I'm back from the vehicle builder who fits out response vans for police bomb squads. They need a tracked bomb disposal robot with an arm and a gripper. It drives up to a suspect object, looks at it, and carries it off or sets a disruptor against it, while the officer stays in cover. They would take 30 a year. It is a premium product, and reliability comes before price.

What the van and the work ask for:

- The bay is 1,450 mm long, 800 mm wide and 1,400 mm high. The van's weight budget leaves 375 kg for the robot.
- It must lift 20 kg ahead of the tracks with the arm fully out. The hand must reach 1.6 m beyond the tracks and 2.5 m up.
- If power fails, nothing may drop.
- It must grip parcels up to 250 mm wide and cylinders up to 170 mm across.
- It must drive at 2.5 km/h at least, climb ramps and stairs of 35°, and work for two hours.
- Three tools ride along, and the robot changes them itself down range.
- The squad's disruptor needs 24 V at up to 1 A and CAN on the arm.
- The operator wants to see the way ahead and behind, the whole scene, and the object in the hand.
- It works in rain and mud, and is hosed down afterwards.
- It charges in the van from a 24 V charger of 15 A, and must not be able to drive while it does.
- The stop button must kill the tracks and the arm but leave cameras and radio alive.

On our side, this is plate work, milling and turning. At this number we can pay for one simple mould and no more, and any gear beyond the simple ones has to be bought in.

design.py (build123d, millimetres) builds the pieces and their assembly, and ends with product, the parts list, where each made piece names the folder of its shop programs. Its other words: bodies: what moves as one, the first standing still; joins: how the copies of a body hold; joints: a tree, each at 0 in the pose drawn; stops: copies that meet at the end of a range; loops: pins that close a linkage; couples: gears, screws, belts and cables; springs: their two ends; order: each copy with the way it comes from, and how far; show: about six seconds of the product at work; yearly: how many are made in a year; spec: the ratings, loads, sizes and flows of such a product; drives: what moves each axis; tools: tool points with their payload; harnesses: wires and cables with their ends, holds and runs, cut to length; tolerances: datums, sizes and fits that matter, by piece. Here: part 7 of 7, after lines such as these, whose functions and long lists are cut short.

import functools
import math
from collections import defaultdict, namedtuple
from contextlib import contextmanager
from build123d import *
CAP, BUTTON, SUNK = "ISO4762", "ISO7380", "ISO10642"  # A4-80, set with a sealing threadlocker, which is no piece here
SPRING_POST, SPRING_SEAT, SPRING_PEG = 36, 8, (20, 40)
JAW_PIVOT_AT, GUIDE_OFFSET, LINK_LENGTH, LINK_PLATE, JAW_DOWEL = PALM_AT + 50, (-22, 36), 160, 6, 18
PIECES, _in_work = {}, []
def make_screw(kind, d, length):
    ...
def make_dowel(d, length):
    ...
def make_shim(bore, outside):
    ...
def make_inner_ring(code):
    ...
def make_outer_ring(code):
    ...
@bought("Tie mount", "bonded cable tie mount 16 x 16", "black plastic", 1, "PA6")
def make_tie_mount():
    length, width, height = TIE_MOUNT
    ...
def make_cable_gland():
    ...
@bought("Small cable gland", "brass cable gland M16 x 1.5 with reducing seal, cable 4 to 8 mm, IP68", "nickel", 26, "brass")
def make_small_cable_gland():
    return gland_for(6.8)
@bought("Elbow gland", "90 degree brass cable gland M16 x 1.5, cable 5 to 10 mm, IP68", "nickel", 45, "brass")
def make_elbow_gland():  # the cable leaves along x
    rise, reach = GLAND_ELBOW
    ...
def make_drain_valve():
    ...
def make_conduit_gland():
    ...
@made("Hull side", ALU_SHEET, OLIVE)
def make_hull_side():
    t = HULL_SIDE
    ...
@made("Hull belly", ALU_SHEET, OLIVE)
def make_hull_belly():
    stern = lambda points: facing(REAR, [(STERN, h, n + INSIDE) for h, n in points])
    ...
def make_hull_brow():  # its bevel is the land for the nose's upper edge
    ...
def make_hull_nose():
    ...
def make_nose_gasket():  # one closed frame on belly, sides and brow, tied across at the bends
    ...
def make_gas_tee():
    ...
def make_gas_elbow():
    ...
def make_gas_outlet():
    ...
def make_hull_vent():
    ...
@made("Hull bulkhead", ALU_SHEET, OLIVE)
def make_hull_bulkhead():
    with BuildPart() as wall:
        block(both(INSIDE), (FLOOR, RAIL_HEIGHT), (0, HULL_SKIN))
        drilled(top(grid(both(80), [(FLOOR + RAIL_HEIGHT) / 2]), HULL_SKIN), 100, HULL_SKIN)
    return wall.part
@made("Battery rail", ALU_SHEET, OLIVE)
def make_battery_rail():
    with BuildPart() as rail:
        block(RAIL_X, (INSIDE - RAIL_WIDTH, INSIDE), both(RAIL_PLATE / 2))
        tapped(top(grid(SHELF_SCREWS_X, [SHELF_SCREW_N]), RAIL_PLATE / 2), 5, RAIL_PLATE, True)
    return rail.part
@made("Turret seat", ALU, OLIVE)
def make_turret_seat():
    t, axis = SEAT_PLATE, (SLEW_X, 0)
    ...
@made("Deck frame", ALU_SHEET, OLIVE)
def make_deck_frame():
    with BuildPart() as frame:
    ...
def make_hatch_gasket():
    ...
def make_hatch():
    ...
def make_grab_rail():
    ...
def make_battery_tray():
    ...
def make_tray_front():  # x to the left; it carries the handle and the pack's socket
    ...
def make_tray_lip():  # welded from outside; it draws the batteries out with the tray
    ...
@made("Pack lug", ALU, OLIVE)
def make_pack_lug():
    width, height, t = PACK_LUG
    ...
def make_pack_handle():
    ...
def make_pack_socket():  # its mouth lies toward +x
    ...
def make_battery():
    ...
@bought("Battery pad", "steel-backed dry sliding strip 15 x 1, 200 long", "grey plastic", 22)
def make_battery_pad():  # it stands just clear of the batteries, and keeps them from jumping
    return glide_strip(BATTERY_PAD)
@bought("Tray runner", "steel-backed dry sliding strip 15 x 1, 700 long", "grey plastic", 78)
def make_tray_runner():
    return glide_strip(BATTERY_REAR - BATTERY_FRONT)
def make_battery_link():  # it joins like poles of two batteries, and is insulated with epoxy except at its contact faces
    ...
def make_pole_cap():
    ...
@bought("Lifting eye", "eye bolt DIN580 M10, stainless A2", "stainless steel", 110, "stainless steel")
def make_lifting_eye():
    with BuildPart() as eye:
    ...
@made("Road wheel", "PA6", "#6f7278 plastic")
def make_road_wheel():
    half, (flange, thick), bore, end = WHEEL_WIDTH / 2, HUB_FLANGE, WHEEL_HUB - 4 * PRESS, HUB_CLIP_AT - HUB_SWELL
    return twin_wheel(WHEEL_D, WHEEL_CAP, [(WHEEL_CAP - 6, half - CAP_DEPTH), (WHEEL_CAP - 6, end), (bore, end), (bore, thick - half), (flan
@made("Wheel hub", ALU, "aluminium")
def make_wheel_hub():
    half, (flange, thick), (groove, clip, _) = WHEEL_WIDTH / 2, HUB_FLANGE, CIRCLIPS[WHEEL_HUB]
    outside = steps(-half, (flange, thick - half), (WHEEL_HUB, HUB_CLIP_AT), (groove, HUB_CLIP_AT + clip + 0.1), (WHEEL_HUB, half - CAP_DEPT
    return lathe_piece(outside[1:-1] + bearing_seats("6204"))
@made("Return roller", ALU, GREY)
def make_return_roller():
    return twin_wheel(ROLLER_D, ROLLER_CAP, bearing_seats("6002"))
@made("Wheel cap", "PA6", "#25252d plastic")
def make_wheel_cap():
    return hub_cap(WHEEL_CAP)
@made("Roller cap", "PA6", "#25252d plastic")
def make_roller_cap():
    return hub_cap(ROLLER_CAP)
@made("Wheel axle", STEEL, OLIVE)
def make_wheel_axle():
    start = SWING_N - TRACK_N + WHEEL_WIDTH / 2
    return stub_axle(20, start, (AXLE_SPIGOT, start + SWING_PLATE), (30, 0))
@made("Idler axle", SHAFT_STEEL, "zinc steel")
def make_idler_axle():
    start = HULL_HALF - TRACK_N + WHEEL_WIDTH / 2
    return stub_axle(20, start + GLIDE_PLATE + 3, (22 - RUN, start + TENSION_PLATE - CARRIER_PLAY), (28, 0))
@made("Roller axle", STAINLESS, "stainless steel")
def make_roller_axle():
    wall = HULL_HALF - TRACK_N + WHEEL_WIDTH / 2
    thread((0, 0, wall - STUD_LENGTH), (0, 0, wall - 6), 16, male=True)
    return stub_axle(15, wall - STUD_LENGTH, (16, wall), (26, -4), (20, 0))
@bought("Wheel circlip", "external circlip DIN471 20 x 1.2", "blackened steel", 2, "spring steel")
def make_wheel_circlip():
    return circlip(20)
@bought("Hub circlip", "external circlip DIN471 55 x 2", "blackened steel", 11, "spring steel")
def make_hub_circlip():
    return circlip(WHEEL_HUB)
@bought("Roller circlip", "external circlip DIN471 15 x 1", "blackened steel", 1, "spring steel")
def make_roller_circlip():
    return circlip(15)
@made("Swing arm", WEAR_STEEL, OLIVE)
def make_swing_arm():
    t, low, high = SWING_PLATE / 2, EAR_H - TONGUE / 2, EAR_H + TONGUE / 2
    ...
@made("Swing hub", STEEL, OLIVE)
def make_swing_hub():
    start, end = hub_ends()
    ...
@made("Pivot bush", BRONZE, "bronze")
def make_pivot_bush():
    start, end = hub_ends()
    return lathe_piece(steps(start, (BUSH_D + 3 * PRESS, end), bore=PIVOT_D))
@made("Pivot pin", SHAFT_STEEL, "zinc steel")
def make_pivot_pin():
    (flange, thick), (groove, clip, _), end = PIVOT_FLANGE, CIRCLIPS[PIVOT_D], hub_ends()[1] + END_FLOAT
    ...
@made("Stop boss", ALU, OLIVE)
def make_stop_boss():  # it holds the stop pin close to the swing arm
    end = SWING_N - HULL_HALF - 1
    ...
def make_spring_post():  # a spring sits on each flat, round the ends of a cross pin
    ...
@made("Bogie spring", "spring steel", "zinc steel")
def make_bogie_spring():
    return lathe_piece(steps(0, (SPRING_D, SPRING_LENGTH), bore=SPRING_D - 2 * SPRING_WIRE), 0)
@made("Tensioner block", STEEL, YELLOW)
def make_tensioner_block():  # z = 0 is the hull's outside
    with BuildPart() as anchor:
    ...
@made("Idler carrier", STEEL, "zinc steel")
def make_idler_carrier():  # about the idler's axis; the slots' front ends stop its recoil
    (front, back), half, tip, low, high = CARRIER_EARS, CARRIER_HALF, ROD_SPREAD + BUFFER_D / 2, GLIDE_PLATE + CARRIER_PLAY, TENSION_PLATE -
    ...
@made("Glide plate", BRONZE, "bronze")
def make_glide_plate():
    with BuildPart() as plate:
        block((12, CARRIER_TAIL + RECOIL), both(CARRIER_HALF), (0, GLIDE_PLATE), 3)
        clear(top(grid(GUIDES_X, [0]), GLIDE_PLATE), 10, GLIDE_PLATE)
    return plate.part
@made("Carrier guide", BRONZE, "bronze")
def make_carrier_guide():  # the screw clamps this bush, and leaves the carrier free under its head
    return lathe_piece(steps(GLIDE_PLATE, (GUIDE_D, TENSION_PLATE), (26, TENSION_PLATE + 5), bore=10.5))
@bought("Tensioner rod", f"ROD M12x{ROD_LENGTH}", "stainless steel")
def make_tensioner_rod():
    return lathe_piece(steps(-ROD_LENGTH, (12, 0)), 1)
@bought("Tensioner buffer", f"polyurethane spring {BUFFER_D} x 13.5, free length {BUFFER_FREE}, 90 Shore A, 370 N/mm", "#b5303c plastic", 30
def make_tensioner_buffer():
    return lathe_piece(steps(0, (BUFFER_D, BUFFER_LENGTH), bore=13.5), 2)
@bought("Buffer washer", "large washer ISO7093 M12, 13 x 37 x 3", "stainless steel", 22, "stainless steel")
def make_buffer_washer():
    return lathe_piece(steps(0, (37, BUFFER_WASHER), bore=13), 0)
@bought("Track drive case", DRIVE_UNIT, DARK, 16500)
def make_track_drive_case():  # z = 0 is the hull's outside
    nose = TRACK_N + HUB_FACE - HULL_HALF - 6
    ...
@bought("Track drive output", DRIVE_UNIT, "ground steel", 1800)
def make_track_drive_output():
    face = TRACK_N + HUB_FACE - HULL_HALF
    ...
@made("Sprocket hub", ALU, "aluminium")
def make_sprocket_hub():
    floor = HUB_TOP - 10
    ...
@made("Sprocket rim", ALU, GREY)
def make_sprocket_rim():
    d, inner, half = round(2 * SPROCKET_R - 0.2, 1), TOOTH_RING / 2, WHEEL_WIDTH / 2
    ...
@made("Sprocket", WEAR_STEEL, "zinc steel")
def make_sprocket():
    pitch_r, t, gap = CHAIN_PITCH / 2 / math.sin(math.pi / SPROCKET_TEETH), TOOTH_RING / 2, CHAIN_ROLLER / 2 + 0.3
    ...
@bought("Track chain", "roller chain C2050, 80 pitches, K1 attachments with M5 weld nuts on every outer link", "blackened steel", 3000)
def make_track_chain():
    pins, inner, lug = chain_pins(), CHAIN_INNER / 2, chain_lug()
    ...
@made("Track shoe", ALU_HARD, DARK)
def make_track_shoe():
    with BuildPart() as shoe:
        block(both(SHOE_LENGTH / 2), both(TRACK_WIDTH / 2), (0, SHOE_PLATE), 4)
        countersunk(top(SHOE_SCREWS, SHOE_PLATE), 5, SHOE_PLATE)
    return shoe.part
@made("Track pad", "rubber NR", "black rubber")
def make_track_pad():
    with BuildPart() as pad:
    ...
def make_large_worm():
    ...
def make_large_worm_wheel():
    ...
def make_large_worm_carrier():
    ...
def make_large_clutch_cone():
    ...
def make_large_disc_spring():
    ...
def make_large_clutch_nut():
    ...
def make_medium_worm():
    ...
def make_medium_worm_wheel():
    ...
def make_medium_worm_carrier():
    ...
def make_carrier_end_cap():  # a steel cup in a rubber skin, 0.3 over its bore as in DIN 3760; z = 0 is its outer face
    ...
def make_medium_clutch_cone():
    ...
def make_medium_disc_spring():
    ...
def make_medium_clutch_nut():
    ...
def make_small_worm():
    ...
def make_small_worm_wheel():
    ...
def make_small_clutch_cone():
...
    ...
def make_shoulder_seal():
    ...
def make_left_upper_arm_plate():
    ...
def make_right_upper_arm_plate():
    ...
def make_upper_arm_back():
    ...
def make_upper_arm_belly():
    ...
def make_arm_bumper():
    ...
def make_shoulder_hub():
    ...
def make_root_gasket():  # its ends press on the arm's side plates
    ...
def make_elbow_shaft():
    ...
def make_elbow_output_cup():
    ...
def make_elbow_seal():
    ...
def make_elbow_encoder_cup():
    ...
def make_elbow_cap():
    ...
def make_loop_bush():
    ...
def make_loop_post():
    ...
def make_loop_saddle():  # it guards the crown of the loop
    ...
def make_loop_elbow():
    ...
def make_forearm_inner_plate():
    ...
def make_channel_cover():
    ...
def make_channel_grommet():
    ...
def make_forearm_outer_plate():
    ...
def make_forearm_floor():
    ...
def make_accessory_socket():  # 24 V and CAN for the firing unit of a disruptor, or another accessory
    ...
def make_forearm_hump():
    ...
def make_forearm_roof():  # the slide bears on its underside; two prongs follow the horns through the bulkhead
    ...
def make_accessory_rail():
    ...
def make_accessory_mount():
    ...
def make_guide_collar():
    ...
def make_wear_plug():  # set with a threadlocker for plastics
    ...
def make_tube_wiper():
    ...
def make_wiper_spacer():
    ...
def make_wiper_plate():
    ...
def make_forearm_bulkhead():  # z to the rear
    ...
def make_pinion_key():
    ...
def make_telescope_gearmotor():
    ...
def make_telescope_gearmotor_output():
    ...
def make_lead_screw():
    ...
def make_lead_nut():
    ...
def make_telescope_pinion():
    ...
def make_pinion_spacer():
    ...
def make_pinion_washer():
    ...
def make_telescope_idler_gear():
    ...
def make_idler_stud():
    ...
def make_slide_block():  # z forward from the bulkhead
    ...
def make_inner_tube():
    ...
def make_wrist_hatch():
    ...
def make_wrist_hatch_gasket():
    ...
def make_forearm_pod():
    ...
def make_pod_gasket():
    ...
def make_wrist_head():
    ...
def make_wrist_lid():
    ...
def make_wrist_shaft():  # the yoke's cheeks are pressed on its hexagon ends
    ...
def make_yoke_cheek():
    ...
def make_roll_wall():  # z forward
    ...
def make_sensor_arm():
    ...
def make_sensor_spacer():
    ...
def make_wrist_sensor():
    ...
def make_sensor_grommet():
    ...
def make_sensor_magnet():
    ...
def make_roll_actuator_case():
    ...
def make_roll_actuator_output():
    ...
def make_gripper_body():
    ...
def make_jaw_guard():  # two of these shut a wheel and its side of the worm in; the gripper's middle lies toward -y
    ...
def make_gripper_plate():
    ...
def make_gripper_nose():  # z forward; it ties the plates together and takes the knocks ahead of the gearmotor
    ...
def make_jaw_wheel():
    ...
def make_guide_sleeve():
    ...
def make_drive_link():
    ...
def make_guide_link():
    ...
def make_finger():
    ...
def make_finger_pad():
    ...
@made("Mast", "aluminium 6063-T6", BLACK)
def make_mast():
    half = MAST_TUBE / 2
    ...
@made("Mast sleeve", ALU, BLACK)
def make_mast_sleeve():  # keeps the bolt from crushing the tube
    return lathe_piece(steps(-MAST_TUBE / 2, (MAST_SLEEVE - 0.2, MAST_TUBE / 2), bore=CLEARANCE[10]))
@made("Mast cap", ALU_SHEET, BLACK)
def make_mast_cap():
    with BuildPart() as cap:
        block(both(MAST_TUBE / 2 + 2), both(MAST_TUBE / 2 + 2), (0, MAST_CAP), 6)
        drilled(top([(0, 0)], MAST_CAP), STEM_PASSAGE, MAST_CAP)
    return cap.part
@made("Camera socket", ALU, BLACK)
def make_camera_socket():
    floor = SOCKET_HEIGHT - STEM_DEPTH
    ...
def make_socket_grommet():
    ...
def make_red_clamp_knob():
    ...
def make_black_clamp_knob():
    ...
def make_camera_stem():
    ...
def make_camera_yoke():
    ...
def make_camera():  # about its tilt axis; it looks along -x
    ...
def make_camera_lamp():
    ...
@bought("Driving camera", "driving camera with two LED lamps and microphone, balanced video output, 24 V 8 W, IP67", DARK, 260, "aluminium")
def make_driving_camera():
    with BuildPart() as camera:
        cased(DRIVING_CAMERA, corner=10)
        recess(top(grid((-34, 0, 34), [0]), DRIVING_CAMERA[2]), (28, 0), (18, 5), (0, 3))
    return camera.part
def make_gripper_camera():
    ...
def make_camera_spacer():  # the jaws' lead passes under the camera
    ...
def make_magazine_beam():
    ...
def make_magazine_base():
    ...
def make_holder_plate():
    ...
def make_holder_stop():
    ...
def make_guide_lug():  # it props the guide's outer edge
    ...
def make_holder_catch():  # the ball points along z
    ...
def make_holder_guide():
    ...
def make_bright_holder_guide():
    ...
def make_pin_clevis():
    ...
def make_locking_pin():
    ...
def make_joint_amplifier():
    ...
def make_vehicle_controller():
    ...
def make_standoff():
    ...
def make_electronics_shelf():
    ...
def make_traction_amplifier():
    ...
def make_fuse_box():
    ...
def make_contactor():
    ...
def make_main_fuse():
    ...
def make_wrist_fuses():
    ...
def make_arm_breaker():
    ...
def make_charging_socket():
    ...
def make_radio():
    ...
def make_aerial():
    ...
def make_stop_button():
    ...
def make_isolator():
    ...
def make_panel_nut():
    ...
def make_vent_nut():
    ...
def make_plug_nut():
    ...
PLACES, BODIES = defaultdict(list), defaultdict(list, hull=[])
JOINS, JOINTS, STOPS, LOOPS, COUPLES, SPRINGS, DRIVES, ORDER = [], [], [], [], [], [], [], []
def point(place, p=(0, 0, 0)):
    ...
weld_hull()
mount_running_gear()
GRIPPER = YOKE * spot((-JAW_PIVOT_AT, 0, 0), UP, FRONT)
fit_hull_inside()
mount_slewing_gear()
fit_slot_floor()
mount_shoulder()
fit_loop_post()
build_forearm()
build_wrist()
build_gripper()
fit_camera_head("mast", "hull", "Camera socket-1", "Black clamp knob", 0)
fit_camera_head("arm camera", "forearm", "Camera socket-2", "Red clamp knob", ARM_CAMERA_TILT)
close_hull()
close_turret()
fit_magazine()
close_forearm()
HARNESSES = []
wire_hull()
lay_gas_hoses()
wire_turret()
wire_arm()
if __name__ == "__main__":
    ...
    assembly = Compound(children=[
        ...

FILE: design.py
        *[at * make_screw(CAP, 5, 10) for at in PLACES["Cap screw M5x10"]],  # Cap screw M5x10
        *[at * make_isolator() for at in PLACES["Isolator"]],  # Isolator
        *[at * make_panel_nut() for at in PLACES["Panel nut"]],  # Panel nut
        *[at * make_charging_socket() for at in PLACES["Charging socket"]],  # Charging socket
        *[at * make_traction_amplifier() for at in PLACES["Traction amplifier"]],  # Traction amplifier
        *[at * make_battery_tray() for at in PLACES["Battery tray"]],  # Battery tray
        *[at * make_tray_lip() for at in PLACES["Tray lip"]],  # Tray lip
        *[at * make_tray_front() for at in PLACES["Tray front"]],  # Tray front
        *[at * make_pack_handle() for at in PLACES["Pack handle"]],  # Pack handle
        *[at * make_screw(SUNK, 6, 16) for at in PLACES["Countersunk screw M6x16"]],  # Countersunk screw M6x16
        *[at * make_pack_socket() for at in PLACES["Pack socket"]],  # Pack socket
        *[at * make_screw(CAP, 5, 30) for at in PLACES["Cap screw M5x30"]],  # Cap screw M5x30
        *[at * make_battery() for at in PLACES["Battery"]],  # Battery
        *[at * make_battery_link() for at in PLACES["Battery link"]],  # Battery link
        *[at * make_screw(CAP, 6, 16) for at in PLACES["Cap screw M6x16"]],  # Cap screw M6x16
        *[at * make_pole_cap() for at in PLACES["Pole cap"]],  # Pole cap
        *[at * make_screw(CAP, 6, 8) for at in PLACES["Cap screw M6x8"]],  # Cap screw M6x8
        *[at * make_main_fuse() for at in PLACES["Main fuse"]],  # Main fuse
        *[at * make_screw(CAP, 8, 16) for at in PLACES["Cap screw M8x16"]],  # Cap screw M8x16
        *[at * make_electronics_shelf() for at in PLACES["Electronics shelf"]],  # Electronics shelf
        *[at * make_standoff() for at in PLACES["Standoff"]],  # Standoff
        *[at * make_vehicle_controller() for at in PLACES["Vehicle controller"]],  # Vehicle controller
        *[at * make_screw(CAP, 3, 6) for at in PLACES["Cap screw M3x6"]],  # Cap screw M3x6
        *[at * make_contactor() for at in PLACES["Contactor"]],  # Contactor
        *[at * make_fuse_box() for at in PLACES["Fuse box"]],  # Fuse box
        *[at * make_screw(BUTTON, 5, 12) for at in PLACES["Button screw M5x12"]],  # Button screw M5x12
        *[at * make_kingpin() for at in PLACES["Kingpin"]],  # Kingpin
        *[at * make_screw(CAP, 8, 25) for at in PLACES["Cap screw M8x25"]],  # Cap screw M8x25
        *[at * make_slewing_bearing_outer_ring() for at in PLACES["Slewing bearing outer ring"]],  # Slewing bearing outer ring
        *[at * make_slewing_bearing_inner_ring() for at in PLACES["Slewing bearing inner ring"]],  # Slewing bearing inner ring
        *[at * make_screw(CAP, 10, 40) for at in PLACES["Cap screw M10x40"]],  # Cap screw M10x40
        *[at * make_slewing_spacer() for at in PLACES["Slewing spacer"]],  # Slewing spacer
        *[at * make_turret_base() for at in PLACES["Turret base"]],  # Turret base
        *[at * make_turret_post() for at in PLACES["Turret post"]],  # Turret post
        *[at * make_screw(CAP, 10, 30) for at in PLACES["Cap screw M10x30"]],  # Cap screw M10x30
        *[at * make_turret_rear_wall() for at in PLACES["Turret rear wall"]],  # Turret rear wall
        *[at * make_screw(SUNK, 6, 20) for at in PLACES["Countersunk screw M6x20"]],  # Countersunk screw M6x20
        *[at * make_radio() for at in PLACES["Radio"]],  # Radio
        *[at * make_radio_housing() for at in PLACES["Radio housing"]],  # Radio housing
        *[at * make_screw(CAP, 4, 16) for at in PLACES["Cap screw M4x16"]],  # Cap screw M4x16
        *[at * make_medium_worm_carrier() for at in PLACES["Medium worm carrier"]],  # Medium worm carrier
        *[at * make_carrier_end_cap() for at in PLACES["Carrier end cap"]],  # Carrier end cap
        *[at * make_inner_ring("32005") for at in PLACES["Bearing 32005 inner ring"]],  # Bearing 32005 inner ring
        *[at * make_outer_ring("32005") for at in PLACES["Bearing 32005 outer ring"]],  # Bearing 32005 outer ring
        *[at * make_sole_plate() for at in PLACES["Sole plate"]],  # Sole plate
        *[at * make_screw(SUNK, 8, 20) for at in PLACES["Countersunk screw M8x20"]],  # Countersunk screw M8x20
        *[at * make_medium_clutch_cone() for at in PLACES["Medium clutch cone"]],  # Medium clutch cone
        *[at * make_medium_worm_wheel() for at in PLACES["Medium worm wheel"]],  # Medium worm wheel
        *[at * make_medium_disc_spring() for at in PLACES["Medium disc spring"]],  # Medium disc spring
        *[at * make_medium_clutch_nut() for at in PLACES["Medium clutch nut"]],  # Medium clutch nut
        *[at * make_medium_worm() for at in PLACES["Medium worm"]],  # Medium worm
        *[at * make_shim(41, 47) for at in PLACES["Shim 41x47"]],  # Shim 41x47
        *[at * make_turret_gearmotor() for at in PLACES["Turret gearmotor"]],  # Turret gearmotor
        *[at * make_turret_gearmotor_output() for at in PLACES["Turret gearmotor output"]],  # Turret gearmotor output
        *[at * make_screw(CAP, 6, 20) for at in PLACES["Cap screw M6x20"]],  # Cap screw M6x20
        *[at * make_encoder_bridge() for at in PLACES["Encoder bridge"]],  # Encoder bridge
        *[at * make_encoder_stator() for at in PLACES["Encoder stator"]],  # Encoder stator
        *[at * make_encoder_rotor() for at in PLACES["Encoder rotor"]],  # Encoder rotor
        *[at * make_screw(CAP, 4, 10) for at in PLACES["Cap screw M4x10"]],  # Cap screw M4x10
        *[at * make_slot_floor() for at in PLACES["Slot floor"]],  # Slot floor
        *[at * make_slot_gasket() for at in PLACES["Slot gasket"]],  # Slot gasket
        *[at * make_conduit_gland() for at in PLACES["Conduit gland"]],  # Conduit gland
        *[at * make_screw(BUTTON, 5, 16) for at in PLACES["Button screw M5x16"]],  # Button screw M5x16
        *[at * make_right_turret_cheek() for at in PLACES["Right turret cheek"]],  # Right turret cheek
        *[at * make_turret_hood() for at in PLACES["Turret hood"]],  # Turret hood
        *[at * make_inner_ring("32012") for at in PLACES["Bearing 32012 inner ring"]],  # Bearing 32012 inner ring
        *[at * make_outer_ring("32012") for at in PLACES["Bearing 32012 outer ring"]],  # Bearing 32012 outer ring
        *[at * make_shoulder_seal() for at in PLACES["Shoulder seal"]],  # Shoulder seal
        *[at * make_joint_amplifier() for at in PLACES["Joint amplifier"]],  # Joint amplifier
        *[at * make_dowel(10, 45) for at in PLACES["Dowel pin 10x45"]],  # Dowel pin 10x45
        *[at * make_shoulder_hub() for at in PLACES["Shoulder hub"]],  # Shoulder hub
        *[at * make_shoulder_shaft() for at in PLACES["Shoulder shaft"]],  # Shoulder shaft
        *[at * make_shoulder_key() for at in PLACES["Shoulder key"]],  # Shoulder key
        *[at * make_left_upper_arm_plate() for at in PLACES["Left upper arm plate"]],  # Left upper arm plate
        *[at * make_screw(SUNK, 8, 25) for at in PLACES["Countersunk screw M8x25"]],  # Countersunk screw M8x25
        *[at * make_loop_elbow() for at in PLACES["Loop elbow"]],  # Loop elbow
        *[at * make_elbow_output_cup() for at in PLACES["Elbow output cup"]],  # Elbow output cup
        *[at * make_screw(SUNK, 5, 16) for at in PLACES["Countersunk screw M5x16"]],  # Countersunk screw M5x16
        *[at * make_elbow_seal() for at in PLACES["Elbow seal"]],  # Elbow seal
        *[at * make_inner_ring("32010") for at in PLACES["Bearing 32010 inner ring"]],  # Bearing 32010 inner ring
        *[at * make_outer_ring("32010") for at in PLACES["Bearing 32010 outer ring"]],  # Bearing 32010 outer ring
        *[at * make_elbow_shaft() for at in PLACES["Elbow shaft"]],  # Elbow shaft
        *[at * make_dowel(8, 20) for at in PLACES["Dowel pin 8x20"]],  # Dowel pin 8x20
        *[at * make_elbow_gearmotor() for at in PLACES["Elbow gearmotor"]],  # Elbow gearmotor
        *[at * make_elbow_gearmotor_output() for at in PLACES["Elbow gearmotor output"]],  # Elbow gearmotor output
        *[at * make_upper_arm_back() for at in PLACES["Upper arm back"]],  # Upper arm back
        *[at * make_upper_arm_belly() for at in PLACES["Upper arm belly"]],  # Upper arm belly
        *[at * make_screw(BUTTON, 4, 16) for at in PLACES["Button screw M4x16"]],  # Button screw M4x16
        *[at * make_screw(BUTTON, 4, 6) for at in PLACES["Button screw M4x6"]],  # Button screw M4x6
        *[at * make_arm_bumper() for at in PLACES["Arm bumper"]],  # Arm bumper
        *[at * make_right_upper_arm_plate() for at in PLACES["Right upper arm plate"]],  # Right upper arm plate
        *[at * make_shim(40, 50) for at in PLACES["Shim 40x50"]],  # Shim 40x50
        *[at * make_elbow_encoder_cup() for at in PLACES["Elbow encoder cup"]],  # Elbow encoder cup
        *[at * make_inner_ring("32008") for at in PLACES["Bearing 32008 inner ring"]],  # Bearing 32008 inner ring
        *[at * make_outer_ring("32008") for at in PLACES["Bearing 32008 outer ring"]],  # Bearing 32008 outer ring
        *[at * make_elbow_cap() for at in PLACES["Elbow cap"]],  # Elbow cap
        *[at * make_screw(BUTTON, 4, 10) for at in PLACES["Button screw M4x10"]],  # Button screw M4x10
        *[at * make_cable_gland() for at in PLACES["Cable gland"]],  # Cable gland
        *[at * make_shim(60, 75) for at in PLACES["Shim 60x75"]],  # Shim 60x75
        *[at * make_left_turret_cheek() for at in PLACES["Left turret cheek"]],  # Left turret cheek
        *[at * make_large_worm_carrier() for at in PLACES["Large worm carrier"]],  # Large worm carrier
        *[at * make_inner_ring("32006") for at in PLACES["Bearing 32006 inner ring"]],  # Bearing 32006 inner ring
        *[at * make_outer_ring("32006") for at in PLACES["Bearing 32006 outer ring"]],  # Bearing 32006 outer ring
        *[at * make_screw(CAP, 8, 35) for at in PLACES["Cap screw M8x35"]],  # Cap screw M8x35
        *[at * make_large_clutch_cone() for at in PLACES["Large clutch cone"]],  # Large clutch cone
        *[at * make_large_worm_wheel() for at in PLACES["Large worm wheel"]],  # Large worm wheel
        *[at * make_large_disc_spring() for at in PLACES["Large disc spring"]],  # Large disc spring
        *[at * make_large_clutch_nut() for at in PLACES["Large clutch nut"]],  # Large clutch nut
        *[at * make_large_worm() for at in PLACES["Large worm"]],  # Large worm
        *[at * make_shim(49, 55) for at in PLACES["Shim 49x55"]],  # Shim 49x55
        *[at * make_shoulder_gearmotor() for at in PLACES["Shoulder gearmotor"]],  # Shoulder gearmotor
        *[at * make_shoulder_gearmotor_output() for at in PLACES["Shoulder gearmotor output"]],  # Shoulder gearmotor output
        *[at * make_turret_front_wall() for at in PLACES["Turret front wall"]],  # Turret front wall
        *[at * make_grease_nipple() for at in PLACES["Grease nipple"]],  # Grease nipple
        *[at * make_encoder_ring() for at in PLACES["Encoder ring"]],  # Encoder ring
        *[at * make_screw(CAP, 5, 20) for at in PLACES["Cap screw M5x20"]],  # Cap screw M5x20
        *[at * make_loop_post() for at in PLACES["Loop post"]],  # Loop post
        *[at * make_loop_saddle() for at in PLACES["Loop saddle"]],  # Loop saddle
        *[at * make_loop_bush() for at in PLACES["Loop bush"]],  # Loop bush
        *[at * make_forearm_inner_plate() for at in PLACES["Forearm inner plate"]],  # Forearm inner plate
        *[at * make_channel_grommet() for at in PLACES["Channel grommet"]],  # Channel grommet
        *[at * make_forearm_floor() for at in PLACES["Forearm floor"]],  # Forearm floor
        *[at * make_accessory_socket() for at in PLACES["Accessory socket"]],  # Accessory socket
        *[at * make_forearm_bulkhead() for at in PLACES["Forearm bulkhead"]],  # Forearm bulkhead
        *[at * make_inner_ring("7001") for at in PLACES["Bearing 7001 inner ring"]],  # Bearing 7001 inner ring
        *[at * make_outer_ring("7001") for at in PLACES["Bearing 7001 outer ring"]],  # Bearing 7001 outer ring
        *[at * make_lead_screw() for at in PLACES["Lead screw"]],  # Lead screw
        *[at * make_telescope_gearmotor() for at in PLACES["Telescope gearmotor"]],  # Telescope gearmotor
        *[at * make_telescope_gearmotor_output() for at in PLACES["Telescope gearmotor output"]],  # Telescope gearmotor output
        *[at * make_screw(SUNK, 5, 30) for at in PLACES["Countersunk screw M5x30"]],  # Countersunk screw M5x30
        *[at * make_pinion_key() for at in PLACES["Pinion key"]],  # Pinion key
        *[at * make_telescope_pinion() for at in PLACES["Telescope pinion"]],  # Telescope pinion
        *[at * make_telescope_idler_gear() for at in PLACES["Telescope idler gear"]],  # Telescope idler gear
        *[at * make_idler_stud() for at in PLACES["Idler stud"]],  # Idler stud
        *[at * make_forearm_roof() for at in PLACES["Forearm roof"]],  # Forearm roof
        *[at * make_forearm_hump() for at in PLACES["Forearm hump"]],  # Forearm hump
        *[at * make_screw(SUNK, 6, 25) for at in PLACES["Countersunk screw M6x25"]],  # Countersunk screw M6x25
        *[at * make_screw(SUNK, 4, 25) for at in PLACES["Countersunk screw M4x25"]],  # Countersunk screw M4x25
        *[at * make_slide_block() for at in PLACES["Slide block"]],  # Slide block
        *[at * make_lead_nut() for at in PLACES["Lead nut"]],  # Lead nut
        *[at * make_inner_tube() for at in PLACES["Inner tube"]],  # Inner tube
        *[at * make_forearm_outer_plate() for at in PLACES["Forearm outer plate"]],  # Forearm outer plate
        *[at * make_screw(SUNK, 4, 16) for at in PLACES["Countersunk screw M4x16"]],  # Countersunk screw M4x16
        *[at * make_dowel(8, 16) for at in PLACES["Dowel pin 8x16"]],  # Dowel pin 8x16
        *[at * make_guide_collar() for at in PLACES["Guide collar"]],  # Guide collar
        *[at * make_tube_wiper() for at in PLACES["Tube wiper"]],  # Tube wiper
        *[at * make_wiper_spacer() for at in PLACES["Wiper spacer"]],  # Wiper spacer
        *[at * make_wiper_plate() for at in PLACES["Wiper plate"]],  # Wiper plate
        *[at * make_screw(CAP, 5, 40) for at in PLACES["Cap screw M5x40"]],  # Cap screw M5x40
        *[at * make_wear_plug() for at in PLACES["Wear plug"]],  # Wear plug
        *[at * make_accessory_rail() for at in PLACES["Accessory rail"]],  # Accessory rail
        *[at * make_accessory_mount() for at in PLACES["Accessory mount"]],  # Accessory mount
        *[at * make_screw(BUTTON, 8, 20) for at in PLACES["Button screw M8x20"]],  # Button screw M8x20
        *[at * make_wrist_fuses() for at in PLACES["Wrist fuses"]],  # Wrist fuses
        *[at * make_wrist_head() for at in PLACES["Wrist head"]],  # Wrist head
        *[at * make_inner_ring("30202") for at in PLACES["Bearing 30202 inner ring"]],  # Bearing 30202 inner ring
        *[at * make_outer_ring("30202") for at in PLACES["Bearing 30202 outer ring"]],  # Bearing 30202 outer ring
        *[at * make_inner_ring("6004") for at in PLACES["Bearing 6004 inner ring"]],  # Bearing 6004 inner ring
        *[at * make_outer_ring("6004") for at in PLACES["Bearing 6004 outer ring"]],  # Bearing 6004 outer ring
        *[at * make_wrist_shaft() for at in PLACES["Wrist shaft"]],  # Wrist shaft
        *[at * make_small_clutch_cone() for at in PLACES["Small clutch cone"]],  # Small clutch cone
        *[at * make_small_worm_wheel() for at in PLACES["Small worm wheel"]],  # Small worm wheel
        *[at * make_small_disc_spring() for at in PLACES["Small disc spring"]],  # Small disc spring
        *[at * make_small_clutch_nut() for at in PLACES["Small clutch nut"]],  # Small clutch nut
        *[at * make_wrist_lid() for at in PLACES["Wrist lid"]],  # Wrist lid
        *[at * make_screw(SUNK, 3, 12) for at in PLACES["Countersunk screw M3x12"]],  # Countersunk screw M3x12
        *[at * make_small_worm() for at in PLACES["Small worm"]],  # Small worm
        *[at * make_shim(29, 35) for at in PLACES["Shim 29x35"]],  # Shim 29x35
        *[at * make_wrist_gearmotor() for at in PLACES["Wrist gearmotor"]],  # Wrist gearmotor
        *[at * make_wrist_gearmotor_output() for at in PLACES["Wrist gearmotor output"]],  # Wrist gearmotor output
        *[at * make_yoke_cheek() for at in PLACES["Yoke cheek"]],  # Yoke cheek
        *[at * make_roll_wall() for at in PLACES["Roll wall"]],  # Roll wall
        *[at * make_roll_actuator_case() for at in PLACES["Roll actuator case"]],  # Roll actuator case
        *[at * make_roll_actuator_output() for at in PLACES["Roll actuator output"]],  # Roll actuator output
        *[at * make_screw(SUNK, 5, 20) for at in PLACES["Countersunk screw M5x20"]],  # Countersunk screw M5x20
        *[at * make_sensor_magnet() for at in PLACES["Sensor magnet"]],  # Sensor magnet
        *[at * make_sensor_grommet() for at in PLACES["Sensor grommet"]],  # Sensor grommet
        *[at * make_sensor_spacer() for at in PLACES["Sensor spacer"]],  # Sensor spacer
        *[at * make_sensor_arm() for at in PLACES["Sensor arm"]],  # Sensor arm
        *[at * make_screw(BUTTON, 6, 30) for at in PLACES["Button screw M6x30"]],  # Button screw M6x30
        *[at * make_wrist_sensor() for at in PLACES["Wrist sensor"]],  # Wrist sensor
        *[at * make_gripper_body() for at in PLACES["Gripper body"]],  # Gripper body
        *[at * make_dowel(5, 12) for at in PLACES["Dowel pin 5x12"]],  # Dowel pin 5x12
        *[at * make_screw(SUNK, 5, 22) for at in PLACES["Countersunk screw M5x22"]],  # Countersunk screw M5x22
        *[at * make_jaws_gearmotor() for at in PLACES["Jaws gearmotor"]],  # Jaws gearmotor
        *[at * make_jaws_gearmotor_output() for at in PLACES["Jaws gearmotor output"]],  # Jaws gearmotor output
        *[at * make_jaw_wheel() for at in PLACES["Jaw wheel"]],  # Jaw wheel
        *[at * make_jaw_guard() for at in PLACES["Jaw guard"]],  # Jaw guard
        *[at * make_drive_link() for at in PLACES["Drive link"]],  # Drive link
        *[at * make_dowel(8, 30) for at in PLACES["Dowel pin 8x30"]],  # Dowel pin 8x30
        *[at * make_finger() for at in PLACES["Finger"]],  # Finger
        *[at * make_finger_pad() for at in PLACES["Finger pad"]],  # Finger pad
        *[at * make_guide_sleeve() for at in PLACES["Guide sleeve"]],  # Guide sleeve
        *[at * make_guide_link() for at in PLACES["Guide link"]],  # Guide link
        *[at * make_gripper_plate() for at in PLACES["Gripper plate"]],  # Gripper plate
        *[at * make_screw(SUNK, 4, 10) for at in PLACES["Countersunk screw M4x10"]],  # Countersunk screw M4x10
        *[at * make_dowel(12, 50) for at in PLACES["Dowel pin 12x50"]],  # Dowel pin 12x50
        *[at * make_dowel(8, 50) for at in PLACES["Dowel pin 8x50"]],  # Dowel pin 8x50
        *[at * make_camera_spacer() for at in PLACES["Camera spacer"]],  # Camera spacer
        *[at * make_gripper_camera() for at in PLACES["Gripper camera"]],  # Gripper camera
        *[at * make_socket_grommet() for at in PLACES["Socket grommet"]],  # Socket grommet
        *[at * make_screw(CAP, 5, 12) for at in PLACES["Cap screw M5x12"]],  # Cap screw M5x12
        *[at * make_camera_stem() for at in PLACES["Camera stem"]],  # Camera stem
        *[at * make_camera_yoke() for at in PLACES["Camera yoke"]],  # Camera yoke
        *[at * make_camera() for at in PLACES["Camera"]],  # Camera
        *[at * make_black_clamp_knob() for at in PLACES["Black clamp knob"]],  # Black clamp knob
        *[at * make_camera_lamp() for at in PLACES["Camera lamp"]],  # Camera lamp
        *[at * make_red_clamp_knob() for at in PLACES["Red clamp knob"]],  # Red clamp knob
        *[at * make_hull_nose() for at in PLACES["Hull nose"]],  # Hull nose
        *[at * make_hull_vent() for at in PLACES["Hull vent"]],  # Hull vent
        *[at * make_vent_nut() for at in PLACES["Vent nut"]],  # Vent nut
        *[at * make_hatch_gasket() for at in PLACES["Hatch gasket"]],  # Hatch gasket
        *[at * make_hatch() for at in PLACES["Hatch"]],  # Hatch
        *[at * make_stop_button() for at in PLACES["Stop button"]],  # Stop button
        *[at * make_screw(BUTTON, 6, 16) for at in PLACES["Button screw M6x16"]],  # Button screw M6x16
        *[at * make_aerial() for at in PLACES["Aerial"]],  # Aerial
        *[at * make_radio_cover() for at in PLACES["Radio cover"]],  # Radio cover
        *[at * make_screw(BUTTON, 4, 12) for at in PLACES["Button screw M4x12"]],  # Button screw M4x12
        *[at * make_turret_cover() for at in PLACES["Turret cover"]],  # Turret cover
        *[at * make_turret_gasket() for at in PLACES["Turret gasket"]],  # Turret gasket
        *[at * make_service_plug() for at in PLACES["Service plug"]],  # Service plug
        *[at * make_plug_nut() for at in PLACES["Plug nut"]],  # Plug nut
        *[at * make_magazine_beam() for at in PLACES["Magazine beam"]],  # Magazine beam
        *[at * make_screw(BUTTON, 8, 35) for at in PLACES["Button screw M8x35"]],  # Button screw M8x35
        *[at * make_magazine_base() for at in PLACES["Magazine base"]],  # Magazine base
        *[at * make_pin_clevis() for at in PLACES["Pin clevis"]],  # Pin clevis
        *[at * make_holder_plate() for at in PLACES["Holder plate"]],  # Holder plate
        *[at * make_guide_lug() for at in PLACES["Guide lug"]],  # Guide lug
        *[at * make_bright_holder_guide() for at in PLACES["Bright holder guide"]],  # Bright holder guide
        *[at * make_screw(SUNK, 4, 20) for at in PLACES["Countersunk screw M4x20"]],  # Countersunk screw M4x20
        *[at * make_holder_catch() for at in PLACES["Holder catch"]],  # Holder catch
        *[at * make_holder_guide() for at in PLACES["Holder guide"]],  # Holder guide
        *[at * make_holder_stop() for at in PLACES["Holder stop"]],  # Holder stop
        *[at * make_screw(BUTTON, 5, 20) for at in PLACES["Button screw M5x20"]],  # Button screw M5x20
        *[at * make_screw(BUTTON, 6, 20) for at in PLACES["Button screw M6x20"]],  # Button screw M6x20
        *[at * make_locking_pin() for at in PLACES["Locking pin"]],  # Locking pin
        *[at * make_grab_rail() for at in PLACES["Grab rail"]],  # Grab rail
        *[at * make_screw(BUTTON, 6, 45) for at in PLACES["Button screw M6x45"]],  # Button screw M6x45
        *[at * make_forearm_pod() for at in PLACES["Forearm pod"]],  # Forearm pod
        *[at * make_pod_gasket() for at in PLACES["Pod gasket"]],  # Pod gasket
        *[at * make_screw(CAP, 4, 60) for at in PLACES["Cap screw M4x60"]],  # Cap screw M4x60
        *[at * make_hull_brow() for at in PLACES["Hull brow"]],  # Hull brow
        *[at * make_drain_valve() for at in PLACES["Drain valve"]],  # Drain valve
        *[at * make_spring_post() for at in PLACES["Spring post"]],  # Spring post
        *[at * make_dowel(*SPRING_PEG) for at in PLACES["Dowel pin 20x40"]],  # Dowel pin 20x40
        *[at * make_gas_tee() for at in PLACES["Gas tee"]],  # Gas tee
        *[at * make_gas_elbow() for at in PLACES["Gas elbow"]],  # Gas elbow
        *[at * make_gas_outlet() for at in PLACES["Gas outlet"]],  # Gas outlet
        *[at * make_nose_gasket() for at in PLACES["Nose gasket"]],  # Nose gasket
        *[at * make_slip_ring_pillar() for at in PLACES["Slip ring pillar"]],  # Slip ring pillar
        *[at * make_slip_ring_stator() for at in PLACES["Slip ring stator"]],  # Slip ring stator
        *[at * make_slip_ring_rotor() for at in PLACES["Slip ring rotor"]],  # Slip ring rotor
        *[at * make_set_screw() for at in PLACES["Set screw"]],  # Set screw
        *[at * make_root_gasket() for at in PLACES["Root gasket"]],  # Root gasket
        *[at * make_chin_gasket() for at in PLACES["Chin gasket"]],  # Chin gasket
        *[at * make_arm_breaker() for at in PLACES["Arm breaker"]],  # Arm breaker
        *[at * make_pinion_spacer() for at in PLACES["Pinion spacer"]],  # Pinion spacer
        *[at * make_pinion_washer() for at in PLACES["Pinion washer"]],  # Pinion washer
        *[at * make_screw(CAP, 4, 12) for at in PLACES["Cap screw M4x12"]],  # Cap screw M4x12
        *[at * make_channel_cover() for at in PLACES["Channel cover"]],  # Channel cover
        *[at * make_screw(SUNK, 3, 8) for at in PLACES["Countersunk screw M3x8"]],  # Countersunk screw M3x8
        *[at * make_screw(CAP, 4, 50) for at in PLACES["Cap screw M4x50"]],  # Cap screw M4x50
        *[at * make_gripper_nose() for at in PLACES["Gripper nose"]],  # Gripper nose
        *[at * make_screw(BUTTON, 3, 12) for at in PLACES["Button screw M3x12"]],  # Button screw M3x12
        *[at * make_wrist_hatch() for at in PLACES["Wrist hatch"]],  # Wrist hatch
        *[at * make_wrist_hatch_gasket() for at in PLACES["Wrist hatch gasket"]],  # Wrist hatch gasket
    ])

product = {
    "name": "Tracked bomb disposal robot",
    "yearly": 30,
    "pieces": PIECES,
    "bodies": dict(BODIES),
    "joins": JOINS,
    "joints": JOINTS,
    "stops": STOPS,
    "loops": LOOPS,
    "couples": COUPLES,
    "springs": SPRINGS,
    "drives": DRIVES,
    "tools": [{"on": "Gripper body-1", "at": point(GRIPPER, (LINK_LENGTH + 40, 0, 0)), "payload_kg": 20}],
    "order": ORDER,
    "tolerances": {"together": [["Sole plate", "Turret base"]]},
    # Rails: V24, 24 V 120 Ah from four batteries through the 125 A main fuse on their plus link, the pack's plug and the isolator at ON; it feeds the boards (7.5 A).
    # At CHARGE the isolator joins the pack to the charging socket alone, through a 20 A breaker, so that the robot is dead and cannot drive; at ON and OFF the socket is dead.
    # VM, V24 behind the contactor, whose coil runs through the stop button and the controller's switch: tracks (2 x 70 A on 25 mm2) and arm (50 A on six AWG16).
    # VA, VM behind the 40 A breaker in the turret, on six AWG18: turret, elbow, telescope, wrist and jaws, 37 A at their rated torques, and the accessory socket. With the shoulder's 18 A the drives draw 55 A,
    # so the controller slows all axes alike at 46 A, which the four lifting axes and the jaws (45.6 A) do not reach; four brakes (1.6 A) and the socket (1 A) make that 48.6 A of the arm's 50 A. The controller keeps arm and tracks together under 125 A.
    # AUX, V24 behind a 3 A fuse on each board: cameras, radio and stop button. VB, VM behind a 1 A fuse on each amplifier: its brake.
    # MAST, V24 behind a second 3 A fuse on the controller: the mast's camera and lamp, 1.9 A at 21 V.
    # VW and VC, VM and V24 behind the wrist's breakers (10 A and 2 A). VS, VM behind a 2 A breaker beside them: the accessory socket, which goes dead with the drives.
    # 3.3 V is made on each board. All but the main fuse reset themselves.
    # Track motors, brakes and encoders: a traction amplifier each (track supply, motor, feedback and bus).
    # Turret, shoulder, elbow and telescope motors, brakes and encoders: joint amplifiers 2, 1, 3 and 4, in a chain on the slewing, turret, shoulder, upper arm and elbow bus,
    # which passes turret and elbow through slip rings.
    # The four amplifiers are alike; the camera socket of the elbow's is spare.
    # Wrist (with its sensor), roll and jaws: their own amplifiers, on the telescope bus, the wrist loop and the roll actuator's slip ring.
    # The boards' video switches put one camera at a time on the screened pair to the radio; lamps hang on their cameras.
    "harnesses": HARNESSES,
    "spec": {"grams": 375000, "volts": 24, "run_hours": 2},
    "show": [
        {"move": {"left track": 180, "right track": 180, "shoulder": 32, "elbow": -72, "wrist": 5, "jaws": 35, "mast tilt": -15}, "seconds": 1.5},
        {"move": {"telescope": 250, "arm camera tilt": 10}, "seconds": 1},
        {"move": {"jaws": -10}, "seconds": 0.8},
        {"move": {"shoulder": 107, "elbow": -122, "wrist": 20, "telescope": 0}, "seconds": 1.5},
        {"move": {"turret": 70, "gripper roll": 90, "mast pan": 45}, "seconds": 1.5},
    ],
}
